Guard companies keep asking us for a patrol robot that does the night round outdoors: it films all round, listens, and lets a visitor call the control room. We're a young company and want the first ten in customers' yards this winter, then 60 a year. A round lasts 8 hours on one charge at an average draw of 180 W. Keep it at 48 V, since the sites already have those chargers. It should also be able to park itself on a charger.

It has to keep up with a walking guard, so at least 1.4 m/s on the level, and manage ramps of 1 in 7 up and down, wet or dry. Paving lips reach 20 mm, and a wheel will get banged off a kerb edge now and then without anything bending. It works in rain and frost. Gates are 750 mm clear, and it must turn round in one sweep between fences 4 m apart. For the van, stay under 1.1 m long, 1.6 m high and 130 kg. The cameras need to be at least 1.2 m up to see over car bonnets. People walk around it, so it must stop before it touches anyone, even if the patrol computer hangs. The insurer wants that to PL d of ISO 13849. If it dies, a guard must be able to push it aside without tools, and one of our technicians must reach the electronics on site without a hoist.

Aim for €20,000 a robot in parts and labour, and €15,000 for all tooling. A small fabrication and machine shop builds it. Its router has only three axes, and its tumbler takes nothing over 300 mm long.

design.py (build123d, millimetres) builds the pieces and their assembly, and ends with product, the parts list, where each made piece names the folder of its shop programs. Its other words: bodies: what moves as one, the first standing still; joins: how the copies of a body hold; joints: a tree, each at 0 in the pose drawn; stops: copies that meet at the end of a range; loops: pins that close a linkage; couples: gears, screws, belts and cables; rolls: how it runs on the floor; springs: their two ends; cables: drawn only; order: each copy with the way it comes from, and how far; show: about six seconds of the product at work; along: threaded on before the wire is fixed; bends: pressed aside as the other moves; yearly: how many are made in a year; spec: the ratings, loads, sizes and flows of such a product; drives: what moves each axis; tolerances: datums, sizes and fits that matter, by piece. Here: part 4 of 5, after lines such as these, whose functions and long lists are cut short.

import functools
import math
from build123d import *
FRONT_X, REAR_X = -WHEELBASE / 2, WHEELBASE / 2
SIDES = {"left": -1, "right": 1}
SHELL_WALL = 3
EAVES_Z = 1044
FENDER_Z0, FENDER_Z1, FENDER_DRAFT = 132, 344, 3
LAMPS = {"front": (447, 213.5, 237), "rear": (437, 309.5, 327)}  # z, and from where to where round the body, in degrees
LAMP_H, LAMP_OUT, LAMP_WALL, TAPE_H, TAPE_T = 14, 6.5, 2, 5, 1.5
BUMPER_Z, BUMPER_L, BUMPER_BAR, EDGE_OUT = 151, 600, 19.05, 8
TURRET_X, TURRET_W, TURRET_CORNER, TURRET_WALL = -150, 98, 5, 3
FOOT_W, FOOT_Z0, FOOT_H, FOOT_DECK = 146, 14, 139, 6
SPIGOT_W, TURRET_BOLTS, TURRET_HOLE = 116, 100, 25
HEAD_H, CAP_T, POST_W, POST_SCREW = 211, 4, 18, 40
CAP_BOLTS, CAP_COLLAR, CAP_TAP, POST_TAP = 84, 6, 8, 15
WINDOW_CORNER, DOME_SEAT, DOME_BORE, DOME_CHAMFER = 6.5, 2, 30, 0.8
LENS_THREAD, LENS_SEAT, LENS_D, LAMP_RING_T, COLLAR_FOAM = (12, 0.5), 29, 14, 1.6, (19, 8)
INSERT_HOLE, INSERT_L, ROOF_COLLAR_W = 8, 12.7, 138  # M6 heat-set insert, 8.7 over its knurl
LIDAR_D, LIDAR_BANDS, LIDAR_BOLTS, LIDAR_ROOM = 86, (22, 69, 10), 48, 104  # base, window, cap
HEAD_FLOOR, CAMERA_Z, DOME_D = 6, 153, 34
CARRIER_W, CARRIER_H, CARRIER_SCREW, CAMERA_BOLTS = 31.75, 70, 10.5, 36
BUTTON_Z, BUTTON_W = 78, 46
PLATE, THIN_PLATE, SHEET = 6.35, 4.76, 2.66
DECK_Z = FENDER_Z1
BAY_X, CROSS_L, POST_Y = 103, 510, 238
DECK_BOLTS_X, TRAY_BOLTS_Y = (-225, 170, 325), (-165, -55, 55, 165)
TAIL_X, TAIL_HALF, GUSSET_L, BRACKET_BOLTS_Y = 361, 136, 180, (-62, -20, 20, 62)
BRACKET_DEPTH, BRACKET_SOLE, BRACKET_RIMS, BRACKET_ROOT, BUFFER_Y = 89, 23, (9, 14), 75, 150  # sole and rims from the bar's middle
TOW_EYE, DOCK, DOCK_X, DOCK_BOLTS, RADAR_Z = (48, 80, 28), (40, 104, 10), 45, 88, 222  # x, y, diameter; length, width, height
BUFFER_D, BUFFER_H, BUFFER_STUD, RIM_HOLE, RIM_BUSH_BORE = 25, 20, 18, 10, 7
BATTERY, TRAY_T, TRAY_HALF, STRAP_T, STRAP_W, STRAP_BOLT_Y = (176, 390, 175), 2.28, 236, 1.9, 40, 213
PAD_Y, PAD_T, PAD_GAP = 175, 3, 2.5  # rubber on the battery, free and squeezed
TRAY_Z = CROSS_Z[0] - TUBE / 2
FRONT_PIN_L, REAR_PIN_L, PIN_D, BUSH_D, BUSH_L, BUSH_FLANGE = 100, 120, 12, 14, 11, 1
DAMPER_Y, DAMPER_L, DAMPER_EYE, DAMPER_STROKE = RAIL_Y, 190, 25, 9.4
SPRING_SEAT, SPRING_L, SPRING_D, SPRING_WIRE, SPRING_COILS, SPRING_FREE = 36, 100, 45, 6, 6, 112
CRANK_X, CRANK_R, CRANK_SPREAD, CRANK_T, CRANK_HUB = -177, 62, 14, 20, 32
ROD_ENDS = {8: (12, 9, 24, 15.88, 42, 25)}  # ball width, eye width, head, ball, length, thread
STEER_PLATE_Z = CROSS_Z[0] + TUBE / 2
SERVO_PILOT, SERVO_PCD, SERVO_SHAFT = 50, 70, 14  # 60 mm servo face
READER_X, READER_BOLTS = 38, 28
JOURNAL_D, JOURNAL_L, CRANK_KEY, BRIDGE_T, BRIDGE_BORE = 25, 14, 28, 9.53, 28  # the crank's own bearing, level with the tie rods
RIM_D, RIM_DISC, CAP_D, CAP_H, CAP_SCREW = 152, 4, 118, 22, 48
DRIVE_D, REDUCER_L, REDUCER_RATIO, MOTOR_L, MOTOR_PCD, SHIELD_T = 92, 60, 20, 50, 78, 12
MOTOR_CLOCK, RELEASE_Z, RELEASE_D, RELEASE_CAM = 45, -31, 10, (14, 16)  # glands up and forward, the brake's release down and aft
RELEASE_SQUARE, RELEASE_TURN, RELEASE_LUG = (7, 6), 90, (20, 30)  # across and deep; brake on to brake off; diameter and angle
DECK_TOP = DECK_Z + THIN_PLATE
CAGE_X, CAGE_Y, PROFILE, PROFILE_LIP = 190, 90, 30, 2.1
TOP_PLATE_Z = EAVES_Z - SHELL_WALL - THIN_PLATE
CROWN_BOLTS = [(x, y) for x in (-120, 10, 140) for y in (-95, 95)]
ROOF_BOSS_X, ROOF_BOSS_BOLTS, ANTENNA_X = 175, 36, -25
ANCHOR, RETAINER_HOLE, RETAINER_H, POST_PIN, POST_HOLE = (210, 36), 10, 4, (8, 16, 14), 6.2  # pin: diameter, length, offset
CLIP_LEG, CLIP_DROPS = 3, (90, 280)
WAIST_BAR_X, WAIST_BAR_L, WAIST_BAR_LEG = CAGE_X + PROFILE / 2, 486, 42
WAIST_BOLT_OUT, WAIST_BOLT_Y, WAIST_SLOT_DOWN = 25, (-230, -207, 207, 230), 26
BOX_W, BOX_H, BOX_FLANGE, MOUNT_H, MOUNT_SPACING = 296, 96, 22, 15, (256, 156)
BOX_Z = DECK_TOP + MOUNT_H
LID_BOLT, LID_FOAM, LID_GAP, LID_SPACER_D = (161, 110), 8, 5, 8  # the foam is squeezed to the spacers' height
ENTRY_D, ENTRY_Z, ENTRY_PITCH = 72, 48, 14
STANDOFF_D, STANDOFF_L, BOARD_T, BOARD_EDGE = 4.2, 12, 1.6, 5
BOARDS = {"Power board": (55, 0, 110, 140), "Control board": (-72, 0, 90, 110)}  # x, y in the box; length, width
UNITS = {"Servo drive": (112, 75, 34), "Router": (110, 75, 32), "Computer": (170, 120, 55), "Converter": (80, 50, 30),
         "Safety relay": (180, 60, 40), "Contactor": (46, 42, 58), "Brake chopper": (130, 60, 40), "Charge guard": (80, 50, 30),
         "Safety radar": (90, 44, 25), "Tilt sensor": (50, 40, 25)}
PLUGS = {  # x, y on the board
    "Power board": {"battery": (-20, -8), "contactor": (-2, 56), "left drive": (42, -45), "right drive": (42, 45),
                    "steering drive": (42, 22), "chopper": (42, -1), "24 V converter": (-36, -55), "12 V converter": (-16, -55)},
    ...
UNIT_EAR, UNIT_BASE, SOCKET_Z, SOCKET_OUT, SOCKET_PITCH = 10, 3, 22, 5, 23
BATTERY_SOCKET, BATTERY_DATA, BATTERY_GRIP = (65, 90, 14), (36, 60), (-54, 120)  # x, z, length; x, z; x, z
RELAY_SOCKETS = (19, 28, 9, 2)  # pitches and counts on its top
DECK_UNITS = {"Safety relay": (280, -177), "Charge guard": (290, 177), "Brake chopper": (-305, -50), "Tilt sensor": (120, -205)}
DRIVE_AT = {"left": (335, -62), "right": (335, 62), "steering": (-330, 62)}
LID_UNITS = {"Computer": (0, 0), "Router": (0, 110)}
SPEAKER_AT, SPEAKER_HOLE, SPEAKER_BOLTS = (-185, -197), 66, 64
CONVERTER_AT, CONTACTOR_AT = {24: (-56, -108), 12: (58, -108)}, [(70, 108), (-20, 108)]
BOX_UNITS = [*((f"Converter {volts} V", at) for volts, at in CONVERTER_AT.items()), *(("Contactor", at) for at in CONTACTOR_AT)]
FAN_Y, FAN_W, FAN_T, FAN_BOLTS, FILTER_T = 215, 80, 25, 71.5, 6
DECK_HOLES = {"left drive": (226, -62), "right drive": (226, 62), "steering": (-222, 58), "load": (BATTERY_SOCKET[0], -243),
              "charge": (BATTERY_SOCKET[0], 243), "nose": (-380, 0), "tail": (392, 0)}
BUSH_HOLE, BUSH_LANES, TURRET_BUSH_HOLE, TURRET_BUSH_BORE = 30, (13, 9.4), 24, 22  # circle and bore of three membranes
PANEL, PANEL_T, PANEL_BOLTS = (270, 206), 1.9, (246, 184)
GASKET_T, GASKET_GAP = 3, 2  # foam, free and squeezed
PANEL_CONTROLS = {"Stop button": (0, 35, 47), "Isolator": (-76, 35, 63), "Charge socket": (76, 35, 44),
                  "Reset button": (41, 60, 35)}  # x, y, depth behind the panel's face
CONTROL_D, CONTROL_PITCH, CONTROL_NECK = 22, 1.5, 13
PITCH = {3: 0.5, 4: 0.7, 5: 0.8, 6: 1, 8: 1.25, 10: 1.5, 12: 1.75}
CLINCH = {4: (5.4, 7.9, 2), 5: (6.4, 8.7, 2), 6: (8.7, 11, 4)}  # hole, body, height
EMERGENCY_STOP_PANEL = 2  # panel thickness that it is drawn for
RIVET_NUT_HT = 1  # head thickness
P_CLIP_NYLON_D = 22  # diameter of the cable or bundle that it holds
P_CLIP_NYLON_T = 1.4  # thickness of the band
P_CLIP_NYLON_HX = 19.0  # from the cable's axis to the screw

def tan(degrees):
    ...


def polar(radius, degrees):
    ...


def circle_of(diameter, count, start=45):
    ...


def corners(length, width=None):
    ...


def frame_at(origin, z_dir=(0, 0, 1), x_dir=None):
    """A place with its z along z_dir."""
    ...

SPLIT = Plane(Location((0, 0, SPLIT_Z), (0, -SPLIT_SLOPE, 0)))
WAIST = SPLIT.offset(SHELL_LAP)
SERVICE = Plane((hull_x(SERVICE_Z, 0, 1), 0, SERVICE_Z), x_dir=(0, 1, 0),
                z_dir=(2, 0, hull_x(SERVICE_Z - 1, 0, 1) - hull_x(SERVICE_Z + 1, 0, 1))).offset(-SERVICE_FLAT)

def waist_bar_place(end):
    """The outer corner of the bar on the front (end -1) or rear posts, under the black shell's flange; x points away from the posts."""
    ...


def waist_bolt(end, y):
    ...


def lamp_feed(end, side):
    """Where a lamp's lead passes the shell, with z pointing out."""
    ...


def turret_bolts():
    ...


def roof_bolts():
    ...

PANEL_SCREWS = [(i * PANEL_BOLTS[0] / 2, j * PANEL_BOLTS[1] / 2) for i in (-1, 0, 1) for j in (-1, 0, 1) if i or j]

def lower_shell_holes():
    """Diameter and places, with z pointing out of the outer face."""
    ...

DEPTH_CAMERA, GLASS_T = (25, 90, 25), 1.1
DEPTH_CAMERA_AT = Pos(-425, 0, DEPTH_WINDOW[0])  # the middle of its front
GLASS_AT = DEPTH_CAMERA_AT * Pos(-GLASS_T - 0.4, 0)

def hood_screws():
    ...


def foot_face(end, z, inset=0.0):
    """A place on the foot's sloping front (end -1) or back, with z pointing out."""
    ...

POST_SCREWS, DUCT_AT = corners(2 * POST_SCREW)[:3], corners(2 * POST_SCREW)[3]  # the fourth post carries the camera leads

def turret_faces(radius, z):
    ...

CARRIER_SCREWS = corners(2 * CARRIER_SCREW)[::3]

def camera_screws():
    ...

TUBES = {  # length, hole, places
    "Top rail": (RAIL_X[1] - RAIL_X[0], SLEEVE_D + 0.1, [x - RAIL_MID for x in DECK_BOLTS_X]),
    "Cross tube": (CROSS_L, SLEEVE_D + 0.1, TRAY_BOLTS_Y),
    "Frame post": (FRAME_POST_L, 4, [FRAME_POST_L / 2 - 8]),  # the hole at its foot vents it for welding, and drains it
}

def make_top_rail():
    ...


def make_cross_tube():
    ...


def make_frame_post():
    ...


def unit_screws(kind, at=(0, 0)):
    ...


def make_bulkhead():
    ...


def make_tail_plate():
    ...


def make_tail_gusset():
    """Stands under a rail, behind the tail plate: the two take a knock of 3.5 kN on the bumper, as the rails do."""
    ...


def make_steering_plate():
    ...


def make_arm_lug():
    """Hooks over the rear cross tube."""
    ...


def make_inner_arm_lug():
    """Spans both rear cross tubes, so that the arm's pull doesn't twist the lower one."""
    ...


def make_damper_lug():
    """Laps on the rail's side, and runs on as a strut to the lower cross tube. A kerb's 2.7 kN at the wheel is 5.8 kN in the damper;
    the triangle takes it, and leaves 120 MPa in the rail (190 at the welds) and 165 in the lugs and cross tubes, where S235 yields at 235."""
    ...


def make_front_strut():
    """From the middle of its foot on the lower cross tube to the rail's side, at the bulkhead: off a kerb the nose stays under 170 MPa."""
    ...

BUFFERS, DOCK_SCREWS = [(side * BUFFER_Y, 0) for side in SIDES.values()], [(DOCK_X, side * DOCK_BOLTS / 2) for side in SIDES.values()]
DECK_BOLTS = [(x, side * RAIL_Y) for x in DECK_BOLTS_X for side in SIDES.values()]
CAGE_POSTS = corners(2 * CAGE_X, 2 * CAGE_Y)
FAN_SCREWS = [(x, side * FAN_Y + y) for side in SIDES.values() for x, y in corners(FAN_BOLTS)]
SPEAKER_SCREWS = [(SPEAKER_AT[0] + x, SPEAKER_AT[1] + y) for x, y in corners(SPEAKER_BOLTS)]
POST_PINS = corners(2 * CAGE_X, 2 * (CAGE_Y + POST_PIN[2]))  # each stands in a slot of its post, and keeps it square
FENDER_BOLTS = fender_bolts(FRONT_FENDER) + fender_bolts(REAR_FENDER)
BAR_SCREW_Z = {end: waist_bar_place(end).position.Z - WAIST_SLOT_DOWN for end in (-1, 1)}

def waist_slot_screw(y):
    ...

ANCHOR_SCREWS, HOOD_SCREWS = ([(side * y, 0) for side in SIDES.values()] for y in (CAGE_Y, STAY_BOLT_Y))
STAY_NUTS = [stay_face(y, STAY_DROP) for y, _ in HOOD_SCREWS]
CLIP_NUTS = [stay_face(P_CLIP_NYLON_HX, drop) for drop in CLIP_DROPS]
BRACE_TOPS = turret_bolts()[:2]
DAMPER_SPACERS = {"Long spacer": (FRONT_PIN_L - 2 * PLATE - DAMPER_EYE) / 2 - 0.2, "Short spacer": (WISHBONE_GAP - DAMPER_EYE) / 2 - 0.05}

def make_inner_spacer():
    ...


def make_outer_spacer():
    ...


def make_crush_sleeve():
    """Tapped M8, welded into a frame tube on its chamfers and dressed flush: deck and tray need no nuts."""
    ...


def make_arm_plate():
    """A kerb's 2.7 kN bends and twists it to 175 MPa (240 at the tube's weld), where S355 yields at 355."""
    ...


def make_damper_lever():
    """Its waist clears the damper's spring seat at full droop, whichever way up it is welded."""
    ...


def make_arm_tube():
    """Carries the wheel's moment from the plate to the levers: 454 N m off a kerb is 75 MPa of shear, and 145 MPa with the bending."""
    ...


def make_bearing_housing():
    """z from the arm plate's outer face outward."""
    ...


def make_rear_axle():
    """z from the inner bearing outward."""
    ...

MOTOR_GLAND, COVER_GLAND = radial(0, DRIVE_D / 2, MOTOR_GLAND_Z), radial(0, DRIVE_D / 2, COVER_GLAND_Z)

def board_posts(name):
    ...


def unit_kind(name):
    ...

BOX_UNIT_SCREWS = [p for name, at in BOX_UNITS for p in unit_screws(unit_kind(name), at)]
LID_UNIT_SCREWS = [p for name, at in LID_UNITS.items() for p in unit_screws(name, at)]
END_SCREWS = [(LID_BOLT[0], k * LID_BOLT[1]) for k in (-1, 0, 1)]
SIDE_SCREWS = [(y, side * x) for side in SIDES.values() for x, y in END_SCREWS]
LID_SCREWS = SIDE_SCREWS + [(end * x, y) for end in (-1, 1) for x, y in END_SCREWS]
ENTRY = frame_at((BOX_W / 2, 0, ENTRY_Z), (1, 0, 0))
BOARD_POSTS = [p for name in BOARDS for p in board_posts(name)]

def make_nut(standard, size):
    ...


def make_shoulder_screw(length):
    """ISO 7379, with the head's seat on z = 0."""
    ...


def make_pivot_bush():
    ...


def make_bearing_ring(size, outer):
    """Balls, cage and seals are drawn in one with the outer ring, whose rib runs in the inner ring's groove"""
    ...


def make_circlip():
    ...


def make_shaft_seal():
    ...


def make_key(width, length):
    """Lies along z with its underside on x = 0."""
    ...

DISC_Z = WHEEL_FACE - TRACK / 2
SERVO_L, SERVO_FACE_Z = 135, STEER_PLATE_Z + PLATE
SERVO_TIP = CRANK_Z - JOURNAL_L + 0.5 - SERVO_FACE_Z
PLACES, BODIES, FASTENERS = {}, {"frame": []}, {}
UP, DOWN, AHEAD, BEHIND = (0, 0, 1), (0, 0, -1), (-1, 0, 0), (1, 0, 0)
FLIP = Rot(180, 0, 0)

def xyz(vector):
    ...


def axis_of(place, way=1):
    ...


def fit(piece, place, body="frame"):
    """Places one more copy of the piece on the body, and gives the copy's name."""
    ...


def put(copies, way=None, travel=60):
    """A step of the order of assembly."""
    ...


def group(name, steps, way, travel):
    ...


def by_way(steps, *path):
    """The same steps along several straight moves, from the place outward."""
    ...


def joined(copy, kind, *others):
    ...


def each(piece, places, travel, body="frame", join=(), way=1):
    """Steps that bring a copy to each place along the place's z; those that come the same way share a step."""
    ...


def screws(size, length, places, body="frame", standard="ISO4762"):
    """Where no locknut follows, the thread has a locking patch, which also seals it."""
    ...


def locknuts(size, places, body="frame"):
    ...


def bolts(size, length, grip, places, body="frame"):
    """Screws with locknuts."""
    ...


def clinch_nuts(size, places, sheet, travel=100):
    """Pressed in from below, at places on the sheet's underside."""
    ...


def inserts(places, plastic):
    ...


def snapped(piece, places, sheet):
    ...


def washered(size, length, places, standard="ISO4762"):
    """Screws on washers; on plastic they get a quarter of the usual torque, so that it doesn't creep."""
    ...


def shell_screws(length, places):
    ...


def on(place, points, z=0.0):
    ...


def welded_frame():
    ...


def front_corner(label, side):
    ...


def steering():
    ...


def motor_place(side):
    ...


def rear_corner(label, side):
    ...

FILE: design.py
def battery():
    """The tray stays on the frame. With the shells off, the battery slides out sideways by its grips while the robot stands on its wheels."""
    tray = Pos(0, 0, TRAY_Z)
    strap = fit("Battery strap", tray)
    pads = each("Battery pad", on(tray, [(0, -PAD_Y), (0, PAD_Y)], BATTERY[2] + PAD_GAP), 20, join=("glue", strap), way=-1)
    pack = [put(fit("Battery", tray)), *group("strap", [put(strap), *pads], UP, 185)]
    return [put(fit("Battery tray", tray), DOWN, 40),
            *screws(8, 16, [Pos(way * BAY_X, y, TRAY_Z - TRAY_T) * FLIP for way in (-1, 1) for y in TRAY_BOLTS_Y]),
            *group("battery", pack, (0, -1, 0), 490),
            *bolts(6, 14, STRAP_T + TRAY_T, [p * FLIP for p in on(tray, [(0, -STRAP_BOLT_Y), (0, STRAP_BOLT_Y)], -TRAY_T)])]


def bumper_place(end, out=0.0):
    return frame_at((FRONT_X - FRONT_PIN_L / 2 if end < 0 else TAIL_X + PLATE, 0, BUMPER_Z), (end, 0, 0), (0, 1, 0)) * Pos(0, 0, out)


def bracket_place(end):
    return Pos(bumper_place(end).position) * Rot(0, 0, 90 - 90 * end)


def radar_place(end):
    """It looks out through the plastic apron, over the bumper."""
    return Pos(0, 0, RADAR_Z - BUMPER_Z) * bumper_place(end)


DOCK_AT = bracket_place(1) * Pos(DOCK_X, 0, -BRACKET_SOLE)


def unit(name, kind, base, at=(0, 0)):
    return [put(fit(name, base * Pos(*at)), axis_of(base), 40), *screws(4, 8, on(base, unit_screws(kind, at), UNIT_BASE))]


def dock_contacts():
    return each("Dock contacts", [DOCK_AT], 20, way=-1) + bolts(6, 16, 3 + THIN_PLATE, [DOCK_AT * Pos(0, y, -3) * FLIP for _, y in DOCK_SCREWS])


def bumper(end):
    seats, bar_at = on(bumper_place(end, BRACKET_DEPTH), BUFFERS), bumper_place(end, BRACKET_DEPTH + BUFFER_H)
    bar, bracket = fit("Bumper bar", bar_at), fit("Bumper bracket", bracket_place(end))
    steps = [put(bar), *each("Bumper buffer", seats, 25, way=-1),
             *each("Safety edge", [bar_at * Pos(0, 0, BUMPER_BAR)], 30, join=("glue", bar))]
    return [*unit("Safety radar", "Safety radar", radar_place(end)), put(bracket, (end, 0, 0), 40),
            *screws(6, 12, on(bumper_place(end, THIN_PLATE), [(y, 0) for y in BRACKET_BOLTS_Y])),
            *snapped("Edge cable bush", [bumper_place(end, BRACKET_DEPTH)], bracket), *group(bar, steps, (end, 0, 0), 50),
            *locknuts(6, [p * FLIP * Pos(0, 0, THIN_PLATE) for p in seats])]


DECK, BOX = Pos(0, 0, DECK_TOP), Pos(0, 0, BOX_Z)
LID = BOX * Pos(0, 0, BOX_H + LID_GAP)


def deck():
    """The filters hang under the deck, where a hand changes their mats from beneath the sill."""
    plate, fans = fit("Deck", Pos(0, 0, DECK_Z)), [(0, side * FAN_Y) for side in SIDES.values()]
    steps = [put(plate), *clinch_nuts(6, [p * FLIP for p in on(DECK, FENDER_BOLTS)], plate),
             *each("Post pin", on(Pos(), POST_PINS, DECK_Z), 20, join=("press", plate)),
             *snapped("Deck grommet", on(DECK, DECK_HOLES.values()), plate), *each("Deck seal", [DECK], 20, join=("glue", plate)),
             *each("Fan", on(DECK, fans), 30), *each("Fan filter", on(Pos(), fans, DECK_Z - FILTER_T), 20, way=-1),
             *bolts(4, 45, FAN_T + THIN_PLATE + FILTER_T, on(DECK, FAN_SCREWS, FAN_T)), *each("Cage post", on(DECK, CAGE_POSTS), 30),
             *screws(8, 20, [Pos(*p, DECK_Z) * FLIP for p in CAGE_POSTS]), put([fit("Front fender", Pos()), fit("Rear fender", Pos())], DOWN),
             *shell_screws(16, [Pos(*p, FENDER_Z1 - SHELL_WALL) * FLIP for p in FENDER_BOLTS])]
    return group("deck", steps, UP, 260) + screws(8, 20, on(DECK, DECK_BOLTS))


def electrics():
    floor, box, lid = BOX * Pos(0, 0, SHEET), fit("Electronics box", BOX), fit("Box lid", LID)
    ends = {joined(fit("Box end", place), "weld", box): place for place in (BOX * Rot(0, 0, 180), BOX)}
    inside = [put(box), *(put(end, place.x_axis.direction, 30) for end, place in ends.items()),
              *clinch_nuts(4, on(BOX, BOX_UNIT_SCREWS) + on(BOX, SIDE_SCREWS, BOX_H - SHEET), box),
              *each("Standoff", on(BOX, BOARD_POSTS), 15, join=("press", box), way=-1)]
    for end, place in ends.items():
        inside += clinch_nuts(4, on(place, END_SCREWS, BOX_H - SHEET), end) + snapped("Cable entry", [place * ENTRY], end)
    for name, (x, y, _, _) in BOARDS.items():
        inside += [put(fit(name, BOX * Pos(x, y, STANDOFF_L)), UP, 100), *screws(3, 8, on(BOX, board_posts(name), STANDOFF_L + BOARD_T))]
    for name, at in BOX_UNITS:
        inside += unit(name, unit_kind(name), floor, at)
    steps = [*each("Speaker", on(DECK, [SPEAKER_AT]), 40), *by_way(screws(4, 8, on(DECK, SPEAKER_SCREWS, 3)), (0, 0, 720)),
             *each("Box mount", on(DECK, corners(*MOUNT_SPACING)), 15), *group("box", inside, UP, 720),
             *locknuts(4, on(floor, corners(*MOUNT_SPACING))),
             put(fit("Lid gasket", LID * Pos(0, 0, -(LID_GAP + LID_FOAM) / 2)), UP, 600),
             *each("Lid spacer", on(LID, LID_SCREWS, -LID_GAP), 15),
             *group("lid", [put(lid), *clinch_nuts(4, on(LID, LID_UNIT_SCREWS), lid)], UP, 600), *screws(4, 14, on(LID, LID_SCREWS, SHEET))]
    for name, at in LID_UNITS.items():
        steps += unit(name, name, LID * Pos(0, 0, SHEET), at)
    for name, at in [*(("Servo drive", at) for at in DRIVE_AT.values()), *DECK_UNITS.items()]:
        steps += unit(name, name, DECK, at)
    return steps


ANCHOR_AT = Plane.YZ.offset(WAIST_BAR_X).location * Pos(0, BAR_SCREW_Z[-1])


def on_posts(name, steps, seats, thickness, length):
    """A bar across two posts. A sprung ball keeps each slot nut where it is put, and the screws' tips enter the posts' holes."""
    nuts = [fit("Slot nut", frame_at(p.position, axis_of(p)) * Pos(0, 0, -thickness - PROFILE_LIP)) for p in seats]
    return [put(nuts, UP, 460), *group(name, steps, axis_of(seats[0]), 40), *screws(6, length, seats)]


def waist_bars():
    anchor = fit("Hood anchor", ANCHOR_AT)
    retainers = each("Screw retainer", on(ANCHOR_AT, HOOD_SCREWS, THIN_PLATE), 15, join=("press", anchor))
    steps = on_posts(anchor, [put(anchor), *retainers], on(ANCHOR_AT, ANCHOR_SCREWS, THIN_PLATE), THIN_PLATE, 20)
    for end, name in ((-1, "Front waist bar"), (1, "Waist bar")):
        place = waist_bar_place(end)
        bar = fit(name, place)
        nuts = clinch_nuts(6, [place * waist_bolt(end, y) * Pos(0, 0, -SHEET) for y in WAIST_BOLT_Y], bar)
        steps += on_posts(bar, [put(bar), *nuts], [place * waist_slot_screw(side * CAGE_Y) for side in SIDES.values()], SHEET, 16)
    return steps


def lower_skin():
    """The rivet nuts are drawn as sold, before their necks fold"""
    shell, nose = fit("Lower shell", Pos()), fit("Nose hood", Pos())
    camera = [put(joined(nose, "glue", shell)), put(joined(fit("Hood glass", GLASS_AT), "glue", nose), BEHIND, 35),
              put(fit("Depth camera", DEPTH_CAMERA_AT), BEHIND, 35), *screws(3, 10, hood_screws(), standard="ISO7380")]
    dressed = [put(shell), *each("Rivet nut", on(SERVICE.location, PANEL_SCREWS), 15, join=("crimp", shell)), *group("nose", camera, AHEAD, 40),
               *each("Waist seal", [WAIST.location], 20, join=("glue", shell))]
    for end, (z, _, _) in LAMPS.items():
        for label, side in SIDES.items():
            place, out = Pos(0, 0, z - LAMP_H / 2), axis_of(lamp_feed(end, side))
            dressed += [put(joined(fit(f"{end.title()} {label} {part}", place), "glue", shell), out, 20) for part in ("LED tape", "lamp")]
    return group("lower shell", dressed, UP, 930) + shell_screws(16, lower_shell_holes()[0][1])


TURRET = Pos(TURRET_X, 0, EAVES_Z)
HEAD = TURRET * Pos(0, 0, FOOT_H)
CAMERAS = [HEAD * face for face in turret_faces(CARRIER_W / 2, CAMERA_Z)]


def turret():
    """Lidar, head, call button and foot are bedded in non-setting sealant."""
    foot, head, floor = fit("Turret foot", TURRET), fit("Turret head", HEAD), HEAD * Pos(0, 0, LIDAR_ROOM + HEAD_FLOOR)
    cameras, optics, top = [put(fit("Camera carrier", floor))], [], HEAD * Pos(0, 0, HEAD_H)
    for place in CAMERAS:  # lamp ring, lens and collar go on from outside, through the dome's bore
        camera, front = fit("Camera", place), [place * Pos(0, 0, LENS_SEAT + LAMP_RING_T)]
        ring = joined(fit("Lamp ring", place * Pos(0, 0, LENS_SEAT)), "glue", camera)
        cameras.append(put(camera, axis_of(place), 20))
        optics += [put(ring, axis_of(place), 15), *each("Camera lens", front, 20), *each("Lens collar", front, 15, join=("glue", ring))]
    cameras += screws(3, 8, [floor * p * Pos(0, 0, 2) for p in camera_screws()])
    head_steps = [put(head), *group("cameras", cameras, UP, 110),
                  *screws(4, 12, [p * FLIP for p in on(floor, CARRIER_SCREWS, -HEAD_FLOOR)], standard="ISO7380"), *optics,
                  *each("Camera dome", [HEAD * p for p in turret_faces(TURRET_W / 2 - DOME_SEAT, CAMERA_Z)], 15, join=("glue", head)),
                  *each("Cap gasket", [top], 20),
                  *each("Turret cap", [top * Pos(0, 0, GASKET_GAP)], 20),
                  *screws(3, 12, on(top, corners(CAP_BOLTS), GASKET_GAP + CAP_T), standard="ISO10642")]
    button = TURRET * foot_face(-1, BUTTON_Z)
    lidar = [fit(f"Lidar {part}", HEAD * Pos(0, 0, sum(LIDAR_BANDS[:k]))) for k, part in enumerate(("base", "window", "cap"))]
    from_below = lambda size, length, points: washered(size, length, [p * FLIP for p in on(HEAD, points, -FOOT_DECK)])
    steps = [put(foot), *inserts([p * FLIP for p in on(TURRET, corners(TURRET_BOLTS))], foot), put(lidar, UP, 20),
             *from_below(4, 12, corners(LIDAR_BOLTS)),
             *group("head", head_steps, UP, 110), *from_below(6, 20, POST_SCREWS),
             put([joined(fit("Call button bezel", button), "glue", foot), fit("Call button", button)], axis_of(button), 30),
             *each("Microphone", [TURRET * foot_face(1, BUTTON_Z)], 12, join=("glue", foot))]
    return group("turret", steps, UP, 50)


def stays():
    place = Pos(WAIST_BAR_X, 0, TOP_PLATE_Z)
    plate = fit("Rear stay", place)
    braces = [joined(fit("Front stay", Pos(*p, TOP_PLATE_Z)), "weld", plate) for p in BRACE_TOPS]
    clips = [frame_at((WAIST_BAR_X - SHEET, 0, TOP_PLATE_Z - drop), AHEAD, (0, 1, 0)) for drop in CLIP_DROPS]
    steps = [put(plate), *clinch_nuts(6, [place * p * Pos(0, 0, -SHEET) for p in STAY_NUTS], plate, 20),
             *clinch_nuts(5, [place * p * FLIP for p in CLIP_NUTS], plate, 20), put(braces, AHEAD, 30),
             *each("Cable clip", clips, 20), *washered(5, 10, [p * Pos(P_CLIP_NYLON_HX, 0, CLIP_LEG) for p in clips])]
    return group("stays", steps, DOWN, 480) + screws(6, 20, [Pos(*p, TOP_PLATE_Z - SHEET) * FLIP for p in BRACE_TOPS + roof_bolts()])


def hood():
    """White shell, roof and turret are built as one on the bench. It drops on the posts; two captive screws, 210 mm inside the service
    opening and in line with it, hold it."""
    plate, upper = fit("Top plate", Pos(0, 0, TOP_PLATE_Z)), fit("Upper shell", SPLIT.location)
    roof = fit("Roof", Pos())
    boss, collar = (joined(fit(name, Pos(x, 0, EAVES_Z)), "glue", roof) for name, x in (("Roof boss", ROOF_BOSS_X), ("Roof collar", TURRET_X)))
    steps = [put(plate), *clinch_nuts(6, on(Pos(), CROWN_BOLTS, TOP_PLATE_Z), plate),
             *each("Hood pin", [Pos(*p, TOP_PLATE_Z + THIN_PLATE) * FLIP for p in CAGE_POSTS], 20, join=("press", plate), way=-1),
             put(upper, UP, 500), *shell_screws(16, on(Pos(), CROWN_BOLTS, EAVES_Z)),
             *snapped("Turret cable bush", [Pos(TURRET_X, 0, TOP_PLATE_Z) * FLIP], plate),
             put(joined(fit("Antenna", Pos(ANTENNA_X, 0, EAVES_Z)), "glue", upper), UP, 20),
             *group("roof", [put(roof), put([boss, collar], DOWN, 50), *inserts([Pos(*p, EAVES_Z) * FLIP for p in roof_bolts()], boss)], UP, 50),
             *turret(), *screws(6, 16, [Pos(*p, TOP_PLATE_Z) * FLIP for p in turret_bolts()[2:]]), *stays()]
    return group("hood", steps, UP, 500) + each("Captive screw", on(ANCHOR_AT, HOOD_SCREWS, THIN_PLATE + RETAINER_H), 20)


PANEL_AT = SERVICE.location * Pos(0, 0, GASKET_GAP)


def control_place(name):
    return PANEL_AT * Pos(*PANEL_CONTROLS[name][:2], PANEL_T)


def service_panel():
    """Its screws clamp it on washers over the rivet nuts, and so set the foam's squeeze."""
    panel = fit("Service panel", PANEL_AT)
    steps = [put(panel), *each("Rain baffle", [PANEL_AT], 30, join=("glue", panel), way=-1)]
    stop = control_place("Stop button")
    steps += [put([fit("Stop button body", stop), fit("Stop button head", stop)], axis_of(stop), 50),
              *each("Stop button nut", [stop * Pos(0, 0, EMERGENCY_STOP_PANEL - PANEL_T)], 20, way=-1)]
    for name in ("Isolator", "Charge socket", "Reset button"):
        steps += each(name, [control_place(name)], 50) + each("Panel nut", [control_place(name) * Pos(0, 0, -PANEL_T) * FLIP], 50)
    for name in ("Stop button", "Isolator"):
        steps += each(f"{name} contacts", [control_place(name)], 20, way=-1)
    return [*each("Panel gasket", [SERVICE.location], 20), *each("Washer M5", on(SERVICE.location, PANEL_SCREWS, RIVET_NUT_HT), 10),
            *group("panel", steps, axis_of(PANEL_AT), 80),
            *screws(5, 20, on(PANEL_AT, PANEL_SCREWS, PANEL_T), standard="ISO7380")]


def assemble():
    """Places every copy, and gives the order of assembly."""
    steps = welded_frame()
    corner_steps = [corner(label, side) for corner in (rear_corner, front_corner) for label, side in SIDES.items()]
    steps += [step for hung, _ in corner_steps for step in hung] + steering() + [step for _, wheel_steps in corner_steps
            for step in wheel_steps]
    steps += battery() + bumper(-1) + bumper(1) + dock_contacts()
    return steps + deck() + electrics() + waist_bars() + lower_skin() + hood() + service_panel()


ORDER = assemble()


# ================================================================ cables
# Each cable holds all the cores of its load, the return too, and ends in a keyed plug that isn't drawn
# The cameras' own plugs are 6 mm board connectors, which go up the turret's duct one by one.
BEND = 3.6  # radius, in diameters


def cable(d, *way, finish="black rubber"):
    """A cable along straight runs with round corners; a body's name stands before the points that it carries."""
    body, points = "frame", []
    for item in way:
        if isinstance(item, str):
            body = item
        else:
            points.append((body, item.position if isinstance(item, Location) else Vector(item)))
    runs = [(b - a).normalized() for (_, a), (_, b) in zip(points, points[1:])]
    through = [(*points[0], runs[0])]
    for (body, corner), into, out in zip(points[1:], runs, runs[1:]):
        back = BEND * d * tan(into.get_angle(out) / 2)
        through += [(body, corner - into * back, into), (body, corner + out * back, out)] if back > 0.5 else [(body, corner, out)]
    return {"d": d, "finish": finish,
            "through": [[body, xyz(point), xyz(heading)] for body, point, heading in through + [(*points[-1], runs[-1])]]}


def plug(board, name, rise=10.0):
    (x, y), (across, along) = BOARDS[board][:2], PLUGS[board][name]
    return Vector(x + across, y + along, BOX_Z + STANDOFF_L + BOARD_T + rise)


def entry(end, column, row, inside, outside):
    """Two points on the line through a membrane of the box's front (end -1) or rear cable entry."""
    return [Vector(end * (BOX_W / 2 + out), column * ENTRY_PITCH, BOX_Z + ENTRY_Z + row * ENTRY_PITCH) for out in (-inside, outside)]


def from_control(name, end, column, row, outside):
    """From a plug of the control board out through a cable entry."""
    start, (inner, outer) = plug("Control board", name, 7), entry(end, column, row, 14, outside)
    return [start, Vector(start.X, start.Y, inner.Z + (6 if row < 0 else 0)), inner, outer]


def socket(kind, at, z, end, k, lead):
    """A point `lead` before the unit's socket, and the socket."""
    return [Vector(at[0] + end * (UNITS[kind][0] / 2 + SOCKET_OUT + out), at[1] + k * SOCKET_PITCH, z + SOCKET_Z) for out in (lead, 0)]

def drive_socket(name, end, k, lead):
    return socket("Servo drive", DRIVE_AT[name], DECK_TOP, end, k, lead)


def computer_socket(end, k, lead):
    return socket("Computer", LID_UNITS["Computer"], LID.position.Z + SHEET, end, k, lead)


def router_socket(end, k, lead):
    return socket("Router", LID_UNITS["Router"], LID.position.Z + SHEET, end, k, lead)


def converter_socket(volts, end, k, lead):
    return socket("Converter", CONVERTER_AT[volts], BOX_Z + SHEET, end, k, lead)


def deck_socket(name, end, k, lead):
    return socket(name, DECK_UNITS[name], DECK_TOP, end, k, lead)


RELAY_LEADS = [["tilt", "right brake", "front edge", "front radar", "steering drive", "Reset button", "charge pilot", "rear radar", "rear edge"],
               ["spare", "left brake", "24 V", "status", "contactors", "left drive", "right drive", "CAN", "Stop button"]]


def relay_socket(name, z):
    """The lead's socket in the top of the safety relay, and the point over it at height z."""
    (x, y), (along, across, count, _) = DECK_UNITS["Safety relay"], RELAY_SOCKETS
    row, k = next((row, leads.index(name)) for row, leads in enumerate(RELAY_LEADS) if name in leads)
    return [Vector(x + (k - (count - 1) / 2) * along, y + (row - 0.5) * across, height)
            for height in (DECK_TOP + UNITS["Safety relay"][2] + SOCKET_OUT, z)]


def bush(name, lane, *heights):
    """Points on the line through a membrane of a deck grommet."""
    return [Vector(*DECK_HOLES[name], z) + Vector(*circle_of(BUSH_LANES[0], 3, 0)[lane]) for z in heights]


def panel_lead(name, y, lead):
    """A loop that lets the panel be taken off and laid aside, a point before the fitting, and its terminal."""
    return [Vector(370, 1.6 * (PANEL_CONTROLS[name][0] + 5 * y), 480),
            *(control_place(name) * Pos(y, 0, -PANEL_CONTROLS[name][2] - out) for out in (lead, 0))]


def contactor_face(k, x, y, z, lead):
    """A point before a terminal in a face of a contactor, and the terminal; x and y run from -1 to 1."""
    (length, width, _), at = UNITS["Contactor"], CONTACTOR_AT[k]
    return [Vector(at[0] + x * length / 2 + int(x) * out, at[1] + y * width / 2 + int(y) * out, BOX_Z + SHEET + z) for out in (lead, 0)]


def battery_socket(side, x, z):
    return Vector(x, side * (BATTERY[1] / 2 + BATTERY_SOCKET[2]), TRAY_Z + z)


def supply_cables():
    def battery_lead(name, side, lane, top):
        start = battery_socket(side, *BATTERY_SOCKET[:2])
        return [start, *bush(name, lane, start.Z, top)]

    def power(name, x=0.0, row=1):
        """A plug of the power board, and the point over it at the height of a row of the entries."""
        return [plug("Power board", name, rise) + (x, 0, 0)
                for rise in (12, BOX_Z + ENTRY_Z + row * ENTRY_PITCH - plug("Power board", name, 0).Z)]

    orange = functools.partial(cable, finish="orange rubber")
    dock = [DOCK_AT, DOCK_AT * Pos(0, 0, 40), (405, 75, 200), (400, 75, 260), *bush("tail", 1, 305, 425), (372, 112, 425)]
    return [orange(9, *battery_lead("load", -1, 2, 400), (250, -235, 480), *panel_lead("Isolator", -8, 85)),
            orange(8, *battery_lead("charge", 1, 1, 395), *deck_socket("Charge guard", -1, 0.5, 40)),
            orange(8, *deck_socket("Charge guard", 1, 0.5, 50)[::-1], *panel_lead("Charge socket", 0, 85)),
            orange(8, *dock, *deck_socket("Charge guard", 1, -0.5, 30)),
            orange(9, *power("battery"), *entry(1, 0, 1, 30, 150), *panel_lead("Isolator", 8, 85)),
            orange(5, *power("contactor", 4), contactor_face(0, -0.4, -1, 54, 0)[1]),
            orange(5, contactor_face(0, -1, -0.4, 50, 0)[1], contactor_face(1, 1, -0.4, 50, 0)[1]),
            orange(5, *power("contactor", -4), *contactor_face(1, 0.4, -1, 54, 22)),
            *(orange(8, *power(f"{label} drive"), *entry(1, side, 1, 18, 45), *drive_socket(label, -1, -side, 30)) for label, side in SIDES.items()),
            orange(6, *power("steering drive"), *entry(-1, 1, 1, 40, 55), *drive_socket("steering", 1, 1, 30)),
            orange(5, *power("chopper", row=-0.1), (72, -34, 400), (35, -34, 442), (-85, -28, 442), *entry(-1, -2, 0, 14, 30),
                   *deck_socket("Brake chopper", 1, 0.5, 22)),
            cable(3, *power("24 V converter"), (1, -90, 420), *converter_socket(24, 1, 0.5, 12)),
            cable(3, *power("12 V converter"), (120, -90, 420), *converter_socket(12, 1, 0.5, 17)),
            cable(3, plug("Control board", "12 V"), plug("Control board", "12 V", 54), (1, -115, 432), *converter_socket(12, -1, -0.5, 12)),
            cable(5, *converter_socket(24, -1, 0.5, 21)[::-1], (-122, -80, 436), *entry(-1, -1, 1, 26, 50), *computer_socket(-1, 1, 108)),
            cable(3, *converter_socket(24, -1, -0.5, 30)[::-1], (-131, -100, 445), (122, -75, 445), *entry(1, -2, 0, 14, 24), (196, -50, 418),
                  (242, -72, 418), *relay_socket("24 V", 412)[::-1]),
            cable(3, *from_control("router", -1, 0, -1, 75), (-223, 50, 520), (-130, 60, 520), *router_socket(-1, -1, 30))]


def drive_cables():
    leads, violet = [], functools.partial(cable, 3, finish="violet rubber")
    for label, side in SIDES.items():
        hole, outer, inner, level = f"{label} drive", *{-1: (2, 1, 440), 1: (1, 2, 454)}[side]
        from_gland = lambda gland: [f"{label} trailing arm", *(motor_place(side) * gland * Pos(0, 0, z) for z in (-8, 54)), "frame"]
        # the loop ahead of each gland takes up the arm's swing
        leads += [cable(7, *from_gland(MOTOR_GLAND), (190, side * 72, 235), *bush(hole, outer, 295, DECK_TOP + SOCKET_Z + 3),
                        *drive_socket(label, -1, side, 14)),
                  cable(6, *from_gland(COVER_GLAND), (190, side * 36, 235), *bush(hole, inner, 295, level),
                        *relay_socket(f"{label} brake", level)[::-1])]
    servo, reader = Vector(CRANK_X, 40, SERVO_FACE_Z + 100), Vector(CRANK_X + READER_X - 4, 17.5, STEER_PLATE_Z - 5)
    data, top = battery_socket(1, *BATTERY_DATA), DECK_TOP + SOCKET_Z
    return leads + [cable(6, servo, servo + (0, 30, 0), *bush("steering", 1, 325, top + 2), drive_socket("steering", 1, 0, 0)[1]),
                    cable(4, reader, reader + (0, 70, 0), (-235, 80, 230), *bush("steering", 2, 310, top), *drive_socket("steering", 1, -1, 18)),
                    violet(*from_control("steering CAN", -1, 1, -1, 150), (-406, 39, 404), *drive_socket("steering", -1, -1, 15)),
                    violet(*from_control("rear CAN", 1, -1, -1, 100), (416, -62, 404), *drive_socket("left", 1, 0, 20)),
                    violet(*drive_socket("left", 1, 1, 20)[::-1], *drive_socket("right", 1, -1, 20)),
                    violet(*relay_socket("CAN", 406), (416, -110, 400), *drive_socket("left", 1, -1, 20)),
                    violet(data, data + (0, 26, 0), *bush("charge", 2, 305, 412), (200, 150, 412), (416, 110, 392), *drive_socket("right", 1, 1, 20))]


def safety_cables():
    yellow = functools.partial(cable, finish="yellow rubber")
    forward = lambda name, z: [*relay_socket(name, z), (200, -176, z), (-190, -176, z)]

    def down_to_edge(end, hole, z):
        """Past the radar's side, and through the bracket's rim and the bar."""
        return [*bush(hole, 2, z, 305), *(bumper_place(end, out) * Pos(-72, end * rise) for out, rise in ((30, 110), (45, 45))),
                bumper_place(end, 62), bumper_place(end, BRACKET_DEPTH + BUFFER_H + BUMPER_BAR)]

    def down_to_radar(end, hole, z):
        (_, width, height), place = UNITS["Safety radar"], radar_place(end)
        return [*bush(hole, 0, z, 305), *(place * Pos(0, end * (width / 2 + rise), height / 2) for rise in (20, 0))]

    tilt = Vector(*DECK_UNITS["Tilt sensor"], DECK_TOP + UNITS["Tilt sensor"][2])
    return [yellow(4, tilt, Vector(tilt.X, tilt.Y, 414), *relay_socket("tilt", 414)[::-1]),
            yellow(4, *forward("front edge", 410), *down_to_edge(-1, "nose", 410)),
            yellow(4, *forward("front radar", 416), *down_to_radar(-1, "nose", 416)),
            yellow(4, *relay_socket("rear edge", 412), (385, -150, 412), *down_to_edge(1, "tail", 412)),
            yellow(4, *relay_socket("rear radar", 420), (398, -150, 420), *down_to_radar(1, "tail", 420)),
            yellow(4, *forward("steering drive", 422), (-400, -40, 428), (-409, 62, 412), *drive_socket("steering", -1, 0, 18)),
            yellow(4, *relay_socket("left drive", 410), (256, -110, 405), (252, -62, 405), *drive_socket("left", -1, 0, 22)),
            yellow(4, *relay_socket("right drive", 462), (256, 62, 462), *drive_socket("right", -1, 0, 18)),
            yellow(5, *relay_socket("Stop button", 450), *panel_lead("Stop button", 0, 90)),
            yellow(3, *relay_socket("Reset button", 470), *panel_lead("Reset button", 0, 90)),
            yellow(3, *relay_socket("charge pilot", 446), (232, 120, 446), *deck_socket("Charge guard", -1, -0.5, 16)),
            yellow(4, *contactor_face(0, 1, 0, 45, 36)[::-1], *entry(1, 2, 0, 17, 24), (200, 50, 418), (240, 40, 436),
                   *relay_socket("contactors", 446)[::-1]),
            yellow(4, contactor_face(0, -1, 0.4, 45, 0)[1], contactor_face(1, 1, 0.4, 45, 0)[1]),
            yellow(3, *from_control("safety relay", 1, 0, -1, 118), (272, -30, 408), *relay_socket("status", 416)[::-1])]


TRUNK_X, TRUNK_Z = WAIST_BAR_X - SHEET - P_CLIP_NYLON_T - P_CLIP_NYLON_D / 2, 1000


def riser(x, y):
    """Up the rear stay, in the bundle's lane x, y; the hood's leads are unplugged through the service opening."""
    return [(TRUNK_X + x, y, z) for z in (560, TRUNK_Z + x)]


def turret_cables():
    def trunk(k, x, y):
        """From the computer through the clips and under the top plate into the turret."""
        lead, start = computer_socket(1, k, 60 + x)
        return [start + (0, y / 4, x / 4), lead, *riser(x, y), (TURRET_X + x, y, TRUNK_Z + x), (TURRET_X + x, y, EAVES_Z + 30)]

    leads = [cable(6, *trunk(0, 0, 0)[:-1], HEAD),
             cable(2.5, *trunk(-1, -7, 0), *(TURRET * foot_face(-1, BUTTON_Z) * Pos(0, 0, -out) for out in (45, 20))),
             cable(2.5, *trunk(-2, 0, -7), *(TURRET * foot_face(1, BUTTON_Z) * Pos(0, 0, -out) for out in (35, 6)))]
    level = LIDAR_ROOM + HEAD_FLOOR + 9
    for turn, (x, y), detour in zip((0, 90, 180, 270), ((1, -1), (-1, -1), (-1, 1), (1, 1)), ([], [], [(-23, 34)], [(34, -23)])):
        duct = HEAD * Pos(*DUCT_AT) * Pos(1.4 * x, 1.4 * y)
        leads.append(cable(2.5, *trunk(1, 5.3 + 1.4 * x, 5.3 + 1.4 * y), duct * Pos(0, 0, -35), duct * Pos(0, 0, level),
                           *on(HEAD, [(28 + 1.4 * x, 28 + 1.4 * y), *detour, polar(24, turn)], level),
                           HEAD * Pos(*polar(24, turn), CAMERA_Z - 13.5)))
    return leads + [cable(1.5, *(place * Pos(-11, 0, z) for z in (15, LENS_SEAT))) for place in CAMERAS]  # to the lamp rings


def signal_cables():
    lamps = [cable(3, *from_control(f"{name} {label} lamp", end, side, 0, 90), *(lamp_feed(name, side) * Pos(0, 0, z) for z in (-40, 0.1)))
             for name, end in (("front", -1), ("rear", 1)) for label, side in SIDES.items()]
    fans = [cable(3, *from_control(f"{label} fan", side, side, -1, 16), (side * 164, side * 190, 400),
                  *(Vector(side * (FAN_W / 2 + out), side * (FAN_Y - 20), DECK_TOP + 18) for out in (30, 0))) for label, side in SIDES.items()]
    speaker = computer_socket(-1, -2, 50)
    return [*lamps, *fans, cable(4, *from_control("computer", -1, 0, 1, 40), *computer_socket(-1, 2, 98)),
            cable(5, *router_socket(1, -1, 65)[::-1], *computer_socket(1, 2, 35), finish="blue rubber"),
            cable(4, DEPTH_CAMERA_AT * Pos(DEPTH_CAMERA[0], 0), DEPTH_CAMERA_AT * Pos(100, 0), *computer_socket(-1, 0, 120)),
            cable(3, *speaker[::-1], (speaker[0].X, SPEAKER_AT[1], speaker[0].Z), (*SPEAKER_AT, 430), (*SPEAKER_AT, DECK_TOP + 34)),
            cable(3, *router_socket(1, 0, 90)[::-1], *riser(5.5, -5.5), (ANTENNA_X, 0, TRUNK_Z + 5.5), (ANTENNA_X, 0, EAVES_Z))]


# ================================================================ pieces
BLACK, WHITE, COATED = "#1f2227 plastic", "#f1f3f5 plastic", "#17181a paint"
S235, C45, ALU, ALU_SHEET = "mild steel S235", "steel C45", "aluminium 6061-T6", "aluminium 5052-H32"
MADE = {
    # vacuum formed
    ("ASA", BLACK): ["Lower shell"], ("ASA", "#2a2e33 plastic"): ["Front fender", "Rear fender"], ("ASA", WHITE): ["Upper shell", "Roof"],
    ("PA12", "#1f2227 paint"): ["Turret foot", "Turret cap"], ("PA12", BLACK): ["Roof boss", "Roof collar", "Rain baffle"],
    ("PA12", "#34373d plastic"): ["Nose hood", "Hub cap"],
    ("PA12", "white plastic"): [f"{end.title()} {label} lamp" for end in LAMPS for label in SIDES],
    (S235, COATED): [*TUBES, "Crush sleeve", "Bulkhead", "Tail plate", "Tail gusset", "Steering plate", "Arm lug", "Inner arm lug",
                     "Damper lug", "Front strut", "Battery tray", "Battery strap", "Bumper bracket"],
    ("structural steel S355", COATED): ["Arm plate", "Damper lever", "Arm tube"],
    (C45, "zinc steel"): ["Stub axle", "Front hub", "Steering crank", "Tie rod", "Bearing housing", "Rear axle", "Drive hub", "End shield",
                          "Rotor shaft"],
    (S235, "zinc steel"): ["Steering bridge"],
    ("free-cutting steel 11SMnPb30", "zinc steel"): ["Inner spacer", "Outer spacer", "Crank stop", *DAMPER_SPACERS],
    (ALU, "black anodised aluminium"): ["Wishbone", "Motor housing", "Brake cover", "Camera carrier"],
    (ALU, "#1f2227 paint"): ["Turret head", "Bumper bar"],
    ("aluminium 6063-T6", "aluminium"): ["Cage post"],
    ("aluminium 7075-T6", "black anodised aluminium"): ["Knuckle"],
    (ALU_SHEET, "aluminium"): ["Deck", "Top plate", "Waist bar", "Front waist bar", "Hood anchor", "Front stay", "Rear stay",
                               "Electronics box", "Box end", "Box lid"],
    (ALU_SHEET, COATED): ["Service panel"],
    ("foam", "black rubber"): ["Lid gasket", "Panel gasket", "Cap gasket", "Deck seal", "Waist seal", "Lens collar"],
    ("spring steel", COATED): ["Spring"],
    ("FR4", "green"): list(BOARDS),
}


def bought(name, material, finish, grams=None, threads=(), **more):
    return {"bought": name, "material": material, "finish": finish, **({"grams": grams} if grams else {}),
            **({"threads": list(threads)} if threads else {}), **more}


def thread(male, size, start, end, pitch=None):
    return {"male": male, "d": size, "pitch": pitch or PITCH[size], "from": list(start), "to": list(end)}


def tapped(size, points, z0, z1):
    return [thread(False, size, (*p, z0), (*p, z1)) for p in points]


def stud(size, z0, z1, pitch=None):
    return [thread(True, size, (0, 0, z0), (0, 0, z1), pitch)]


WHEEL = "wheel 10 x 3.5-6, foam-filled block tyre on a steel rim, 4 x M8 on 70, pilot 40"
WHEEL_BEARING = "deep groove ball bearing 6204-2RS, 20 x 47 x 14, rubber contact seal on both sides, waterproof grease for life"
DAMPER = "coil-over damper 190 x 19 with bushed eyes, bump rubber and internal stops"
MOTOR = "frameless torque motor 70 x 18, bore 40, 1.25 N m, Hall sensors"  # 48 V, 8.2 A, 2400 rpm at that torque
REDUCER = "planetary reducer 92, two stages, 20:1, 50 N m, keyed hollow output 20"
BRAKE = "spring-applied brake 2 N m, 24 V, bore 10, 76 x 32, with latching hand release and release switch"
ENCODER = "optical kit encoder 38, 1024 lines, housing and hub bonded"
ROD_END, BALL_JOINT = "rod end M8, male, right-hand, bore 8", "spherical plain bearing GE 10 FW, 10 x 22 x 12, PTFE liner"
SERVO = "brushless servo 48 V 80 W with planetary gearbox 100:1, 28 N m, IP65"
STOP, ISOLATOR = "emergency stop button 22 mm, 40 mm head, twist release, 2 NC", "two-pole rotary battery isolator 60 V 40 A, 22 mm mount"
NECK = stud(CONTROL_D, 0, -CONTROL_NECK, CONTROL_PITCH)
LIDAR, CALL = "spinning lidar 86 x 101, 16 lines, 12 V 9 W, IP67", "lit piezo call button 46 x 46, 12 V, adhesive gasket"
BOUGHT = {
    "Tyre": bought(WHEEL, "rubber NR", "#232323 rubber", 1700),
    "Rim": bought(WHEEL, "steel", "#2b2a2a paint", 1250, tapped(4, circle_of(2 * CAP_SCREW, 2, 0), DISC_Z + RIM_DISC, DISC_Z)),
    "Damper body": bought(DAMPER, "aluminium", "black anodised aluminium", 170, stud(30, SPRING_SEAT + SPRING_L - 12, DAMPER_L - 24, 1.5)),
    "Damper rod": bought(DAMPER, "steel", "chrome", 150), "Bump rubber": bought(DAMPER, "rubber NR", "black rubber", 7),
    "Preload ring": bought("spring preload ring M30 x 1.5", "aluminium", "red anodised aluminium", 18,
                           [thread(False, 30, (0, 0, 0), (0, 0, 8), 1.5)]),
    "Stator": bought(MOTOR, "laminated silicon steel", "steel", 161), "Windings": bought(MOTOR, "copper, potted", "copper", 110),
    "Rotor": bought(MOTOR, "steel ring with neodymium magnets", "nickel", 112),
    "Reducer case": bought(REDUCER, "steel and aluminium", "blackened steel", 1250,
                           tapped(6, circle_of(SERVO_PCD, 4), REDUCER_L, REDUCER_L - 15)
                           + tapped(4, circle_of(MOTOR_PCD, 4, 45 - MOTOR_CLOCK), 0, 15)),
    "Reducer input": bought(REDUCER, "steel", "steel", 65), "Reducer output": bought(REDUCER, "steel", "steel", 520),
    "Brake body": bought(BRAKE, "steel", "zinc steel", 597),
    "Brake disc": bought(BRAKE, "steel hub, aluminium disc with linings", "blackened steel", 53),
    "Brake cam": bought(BRAKE, "steel", "zinc steel", 17, tapped(4, [(0, 0)], -RELEASE_SQUARE[1], -RELEASE_CAM[1])),
    "Release lever": bought("quarter-turn wing insert, square drive 7, spindle 10 with O-ring groove, for a centre screw M4",
                            "stainless steel 304", "red paint", 22),
    "Lever washer": bought("bonded sealing washer M4, 4.5 x 7 x 1", "stainless steel 304", "steel", 0.2),
    "Encoder body": bought(ENCODER, "PC", "black plastic", 12), "Encoder disc": bought(ENCODER, "aluminium", "aluminium", 4),
    "Steering servo": bought(SERVO, "steel and aluminium", "black paint", 1750, tapped(5, circle_of(SERVO_PCD, 4), 0, 12)),
    "Servo shaft": bought(SERVO, "steel", "steel", 120, tapped(5, [(0, 0)], SERVO_TIP, SERVO_TIP + 14)),
    "Angle ring": bought("magnetic encoder ring 41, bore 18, absolute 18 bit", "steel", "blackened steel", 105),
    "Angle reader": bought("magnetic encoder reader, absolute 18 bit, 5 V, IP67", "zinc", "zinc", 32),
    "Rod end M8": bought(ROD_END, "steel", "zinc steel", 22,
                         [thread(True, 8, (ROD_ENDS[8][4], 0, 0), (ROD_ENDS[8][4] - ROD_ENDS[8][5], 0, 0))]),
    "Rod end ball M8": bought(ROD_END, "bearing steel", "chrome", 10),
    "Spherical bearing ring": bought(BALL_JOINT, "steel", "steel", 8), "Spherical bearing ball": bought(BALL_JOINT, "bearing steel", "chrome", 13),
    "Safety washer": bought("stepped safety washer for spherical bearings, 10 x 24 x 4", "steel", "zinc steel"),
    "Crank bush": bought("flanged plain bush 25 x 28 x 11, flange 35, plastic", "filled PA6 with solid lubricant", "dark grey plastic", 3),
    **{f"Pivot screw {n}": bought(f"shoulder screw 12 x {n}, M10, ISO 7379, 12.9, zinc flake ISO 10683", "alloy steel 12.9", "zinc flake steel",
                                  22 + 0.9 * n, stud(10, -n, -n - 16)) for n in (FRONT_PIN_L, REAR_PIN_L)},
    "Pivot bush": bought("flanged plain bush 12 x 14 x 12, flange 20, plastic", "filled PA6 with solid lubricant", "dark grey plastic", 1),
    **{f"Bearing {size} {ring} ring": {"bought": f"BEARING {size}"} for size in ("6002", "6001") for ring in ("inner", "outer")},
    "Bearing 6204 inner ring": bought(WHEEL_BEARING, "bearing steel", "steel", 36),
    "Bearing 6204 outer ring": bought(WHEEL_BEARING, "bearing steel", "steel", 72),
    "Circlip": bought("bore circlip DIN 472 47 x 1.75, groove 49.5 x 1.85", "spring steel", "blackened spring steel", 6.5, flexible=True),
    "Wave washer": bought("wave spring washer for bearing 6001, 27.6 x 23 x 0.3, 40 N", "spring steel", "bright steel", 0.43, flexible=True),
    "Shaft seal": bought("radial shaft seal 30 x 47 x 7 with dust lip", "rubber NBR", "black rubber", 14),
    "O ring": {"bought": "ORING 85x1.5"}, "Lever O ring": {"bought": "ORING 7.5x1.5"}, "Gland M12": {"bought": "GLAND M12"},
    "Gland washer": bought("sealing washer for M12 glands, 12 x 16 x 1.5", "rubber EPDM", "black rubber", 0.2),
    **{f"Key {w}x{w}x{n}": bought(f"parallel key DIN 6885 A {w} x {w} x {n}", "steel C45", "steel")
       for w, n in ((3, 10), (5, 16), (5, CRANK_KEY), (6, 20))},
    **{f"Washer M{size}": {"bought": f"ISO7089 M{size}"} for size in (4, 5, 6, 10)},
    "Axle washer": bought("thick washer DIN 7349 M12, 13 x 30 x 6", "steel", "zinc steel"),
    "Large washer M5": bought("large washer 5.3 x 20 x 1.2", "steel", "zinc steel"),
    "Large washer M8": bought("large washer ISO 7093 M8, 8.4 x 24 x 2", "steel", "zinc steel"),
    "Insert M6": bought("knurled heat-set insert M6 x 12.7, for a hole of 8", "brass", "brass", 2.6, tapped(6, [(0, 0)], 0, -INSERT_L)),
    "Post pin": {"bought": f"ISO2338 {POST_PIN[0]}x{POST_PIN[1]}"},
    "Captive screw": bought("captive panel screw M6 x 18, hexagon socket", "stainless steel 304", "steel", 8, stud(6, -10, -18)),
    "Screw retainer": bought("knurled press-in floating retainer for a captive screw M6, hole 10", "stainless steel 304", "steel", 4),
    **{f"Clinch nut M{size}": {"bought": f"CLINCH M{size}"} for size in CLINCH},
    "Rivet nut": bought("blind rivet nut M5, flat head, sheet 3-5.5, steel", "steel", "zinc steel", 2, tapped(5, [(0, 0)], -8.5, -14)),
    "Slot nut": bought("slot nut with sprung ball for profile 30, slot 8, M6, steel", "mild steel", "zinc steel", 3.2,
                       tapped(6, [(0, 0)], 1.6, -4.2)),
    "Standoff": {"bought": f"STANDOFF M3x{STANDOFF_L}"}, "Hood pin": {"bought": "STUD M6x16"}, "Battery pad": {"bought": f"FOOT 20x{PAD_T}"},
    "Lid spacer": bought("aluminium round spacer M4 x 5, plain, outside 8", "aluminium", "aluminium", 0.5),
    "Cable clip": bought("nylon P-clip 22 mm, 12 wide, M5, black", "PA6", "black plastic", 2),
    "Panel nut": bought("panel nut M22 x 1.5", "PA6", "black plastic", 4, [thread(False, CONTROL_D, (0, 0, 0), (0, 0, 6), CONTROL_PITCH)]),
    "Bumper buffer": bought("rubber buffer mount 25 x 20 M6, two studs 18 mm", "rubber NR on steel", "black rubber", 31,
                            stud(6, 0, -BUFFER_STUD) + stud(6, BUFFER_H, BUFFER_H + BUFFER_STUD)),
    "Box mount": bought("rubber buffer mount 15 x 15 M4, two studs 10 mm", "rubber NR on steel", "black rubber", 8,
                        stud(4, 0, -10) + stud(4, MOUNT_H, MOUNT_H + 10)),
    "Deck grommet": bought("slit snap-in grommet 30, three membranes, IP54", "TPE", "black rubber", 5),
    "Cable entry": bought("slit cable entry plate 72, eleven membranes, IP65", "TPE", "grey rubber", 34),
    "Turret cable bush": bought("thin-wall snap-in cable bush 24, bore 22", "PA6", "black plastic", 1),
    "Edge cable bush": bought("snap-in cable bush 10, bore 7", "PA6", "black plastic", 0.5),
    "Safety edge": bought("pressure-sensitive safety edge 19 x 8, 600 long, 8.2 kohm", "rubber EPDM", "#55585c rubber", 90),
    "Battery": bought("LiFePO4 battery 48 V 35 Ah, 15 cells, with protection board, charge gauge on CAN with terminator, thermistor, "
                      "heater and 40 A fuse, IP67", "cells in an aluminium case", "black paint", 17000),
    "Servo drive": bought("brushless servo drive 48 V, 15 A, 30 A peak, CAN with selectable terminator, two-channel safe torque off", "aluminium",
                          "black anodised aluminium", 380),
    "Router": bought("LTE router with GNSS receiver and Ethernet switch, 12 V 6 W", "aluminium", "grey paint", 300),
    "Computer": bought("fanless vision computer with storage and audio amplifier, 24 V 45 W", "aluminium", "black anodised aluminium", 1500),
    "Converter 24 V": bought("DC-DC converter 48 V to 24 V, 120 W", "aluminium", "aluminium", 220),
    "Converter 12 V": bought("DC-DC converter 48 V to 12 V, 60 W", "aluminium", "aluminium", 200),
    "Safety relay": bought("programmable safety relay 24 V 5 W, PL d, with edge and tilt inputs, speed monitor and brake outputs, IP67", "PA6",
                           "yellow plastic", 460),
    "Safety radar": bought("safety radar 60 GHz, PL d, 24 V 2 W, two fields to 4 m with an output each, 100 x 40 degrees, 0.1 s, IP67", "PA6",
                           "black plastic", 130),
    "Tilt sensor": bought("safety inclinometer, PL d, 24 V 1 W, two channels, gyro-stabilised, 0.5 degrees, IP67", "PA6", "black plastic", 90),
    "Brake chopper": bought("brake chopper with resistor, on at 56 V, 300 W on a plate, 1.5 kW peak", "aluminium", "aluminium", 480),
    "Charge guard": bought("two-input ideal diode 60 V with 20 A fuse and charger-present contact", "aluminium", "aluminium", 160),
    "Dock contacts": bought("charging contact block, two poles, 60 V 20 A", "PA6 with brass plates", "black plastic", 110),
    "Reset button": bought("push button 22 mm, blue, 1 NO, IP67", "PA6", "blue plastic", 25, NECK),
    "Contactor": bought("DC contactor 60 V 50 A, coil 24 V, with mirror contact and precharge", "PA6", "black plastic", 190),
    "Fan": bought("fan 80 x 25, 12 V 2 W", "PBT-GF30", "black plastic", 80),
    "Fan filter": bought("fan filter 80 with snap-on mat", "PA6", "black plastic", 18),
    "Speaker": bought("sealed speaker 78, 8 ohm 10 W", "steel", "black paint", 190),
    "Stop button body": bought(STOP, "PA6", "black plastic", 14, NECK), "Stop button head": bought(STOP, "PA6", "red plastic", 14),
    "Stop button nut": bought(STOP, "PA6", "grey plastic", 4, [thread(False, CONTROL_D, (0, 0, -8), (0, 0, -2), CONTROL_PITCH)]),
    "Stop button contacts": bought(STOP, "PA6", "grey plastic", 28),
    "Isolator": bought(ISOLATOR, "PA6", "red plastic", 35, NECK), "Isolator contacts": bought(ISOLATOR, "PA6", "grey plastic", 130),
    "Charge socket": bought("capped charge socket 60 V 20 A with pilot contact, 22 mm mount, IP67", "PA6", "black plastic", 40, NECK),
    "Lidar base": bought(LIDAR, "aluminium", "aluminium", 250, tapped(4, corners(LIDAR_BOLTS), 0, 9)),
    "Lidar window": bought(LIDAR, "PC", "#0c0c0e plastic", 380), "Lidar cap": bought(LIDAR, "aluminium", "aluminium", 70),
    "Camera": bought("camera module with M12 lens holder, 12 V 1 W", "aluminium", "black anodised aluminium", 28,
                     [thread(False, LENS_THREAD[0], (0, 0, LENS_SEAT), (0, 0, LENS_SEAT - 11), LENS_THREAD[1])]),
    "Camera lens": bought("wide-angle M12 lens, day and night", "aluminium and glass", "black plastic", 5,
                          stud(LENS_THREAD[0], 0, -10, LENS_THREAD[1])),
    "Lamp ring": bought("infrared LED ring 28 for M12 lenses, 12 V 1 W", "aluminium", "black plastic", 3),
    "Camera dome": bought("optical dome 34", "PC", "clear", 3),
    "Call button bezel": bought(CALL, "PC", "#c3d38a plastic", 18), "Call button": bought(CALL, "PC", "#55603a plastic", 3),
    "Microphone": bought("sealed electret microphone 10", "aluminium", "black plastic", 1),
    "Hood glass": bought("cover glass 90 x 25 x 1.1, anti-reflective", "glass", "clear", 6),
    "Antenna": bought("GNSS and LTE puck antenna 54, adhesive, lead from its underside", "ABS", "black plastic", 60),
    "Depth camera": bought("stereo depth camera 90 x 25 x 25, 5 V 3 W", "aluminium and glass", "black plastic", 72,
                           tapped(3, [(5, -22), (5, 22)], -12.5, -5.5)),
    **{f"{end.title()} {label} LED tape": bought(f"sealed adhesive LED tape 5 mm, white, 12 V 2 W, {end} {label}",
                                                 "flexible board under polyurethane", "white plastic", 4) for end in LAMPS for label in SIDES},
}


def copies(piece, shape):
    return [place * shape for place in PLACES[piece]]


if __name__ == "__main__":
    assembly = Compound(children=[
        *copies("Cross tube", make_cross_tube()),  # Cross tube
        *copies("Frame post", make_frame_post()),  # Frame post
        *copies("Top rail", make_top_rail()),  # Top rail
        *copies("Bulkhead", make_bulkhead()),  # Bulkhead
        *copies("Tail plate", make_tail_plate()),  # Tail plate
        *copies("Tail gusset", make_tail_gusset()),  # Tail gusset
        *copies("Steering plate", make_steering_plate()),  # Steering plate
        *copies("Arm lug", make_arm_lug()),  # Arm lug
        *copies("Inner arm lug", make_inner_arm_lug()),  # Inner arm lug
        *copies("Damper lug", make_damper_lug()),  # Damper lug
        *copies("Front strut", make_front_strut()),  # Front strut
        *copies("Crush sleeve", make_crush_sleeve()),  # Crush sleeve
        *copies("Arm tube", make_arm_tube()),  # Arm tube
        *copies("Damper lever", make_damper_lever()),  # Damper lever
        *copies("Arm plate", make_arm_plate()),  # Arm plate
        *copies("Pivot bush", make_pivot_bush()),  # Pivot bush
        *copies("Pivot screw 120", make_shoulder_screw(REAR_PIN_L)),  # Pivot screw 120
        *copies("Locknut M10", make_nut("ISO10511", 10)),  # Locknut M10
        *copies("Bearing housing", make_bearing_housing()),  # Bearing housing
        *copies("Rear axle", make_rear_axle()),  # Rear axle
        *copies("Shaft seal", make_shaft_seal()),  # Shaft seal
        *copies("Bearing 6204 inner ring", make_bearing_ring("6204", outer=False)),  # Bearing 6204 inner ring
        *copies("Bearing 6204 outer ring", make_bearing_ring("6204", outer=True)),  # Bearing 6204 outer ring
        *copies("Outer spacer", make_outer_spacer()),  # Outer spacer
        *copies("Inner spacer", make_inner_spacer()),  # Inner spacer
        *copies("Circlip", make_circlip()),  # Circlip
        *copies("Key 6x6x20", make_key(6, 20)),  # Key 6x6x20
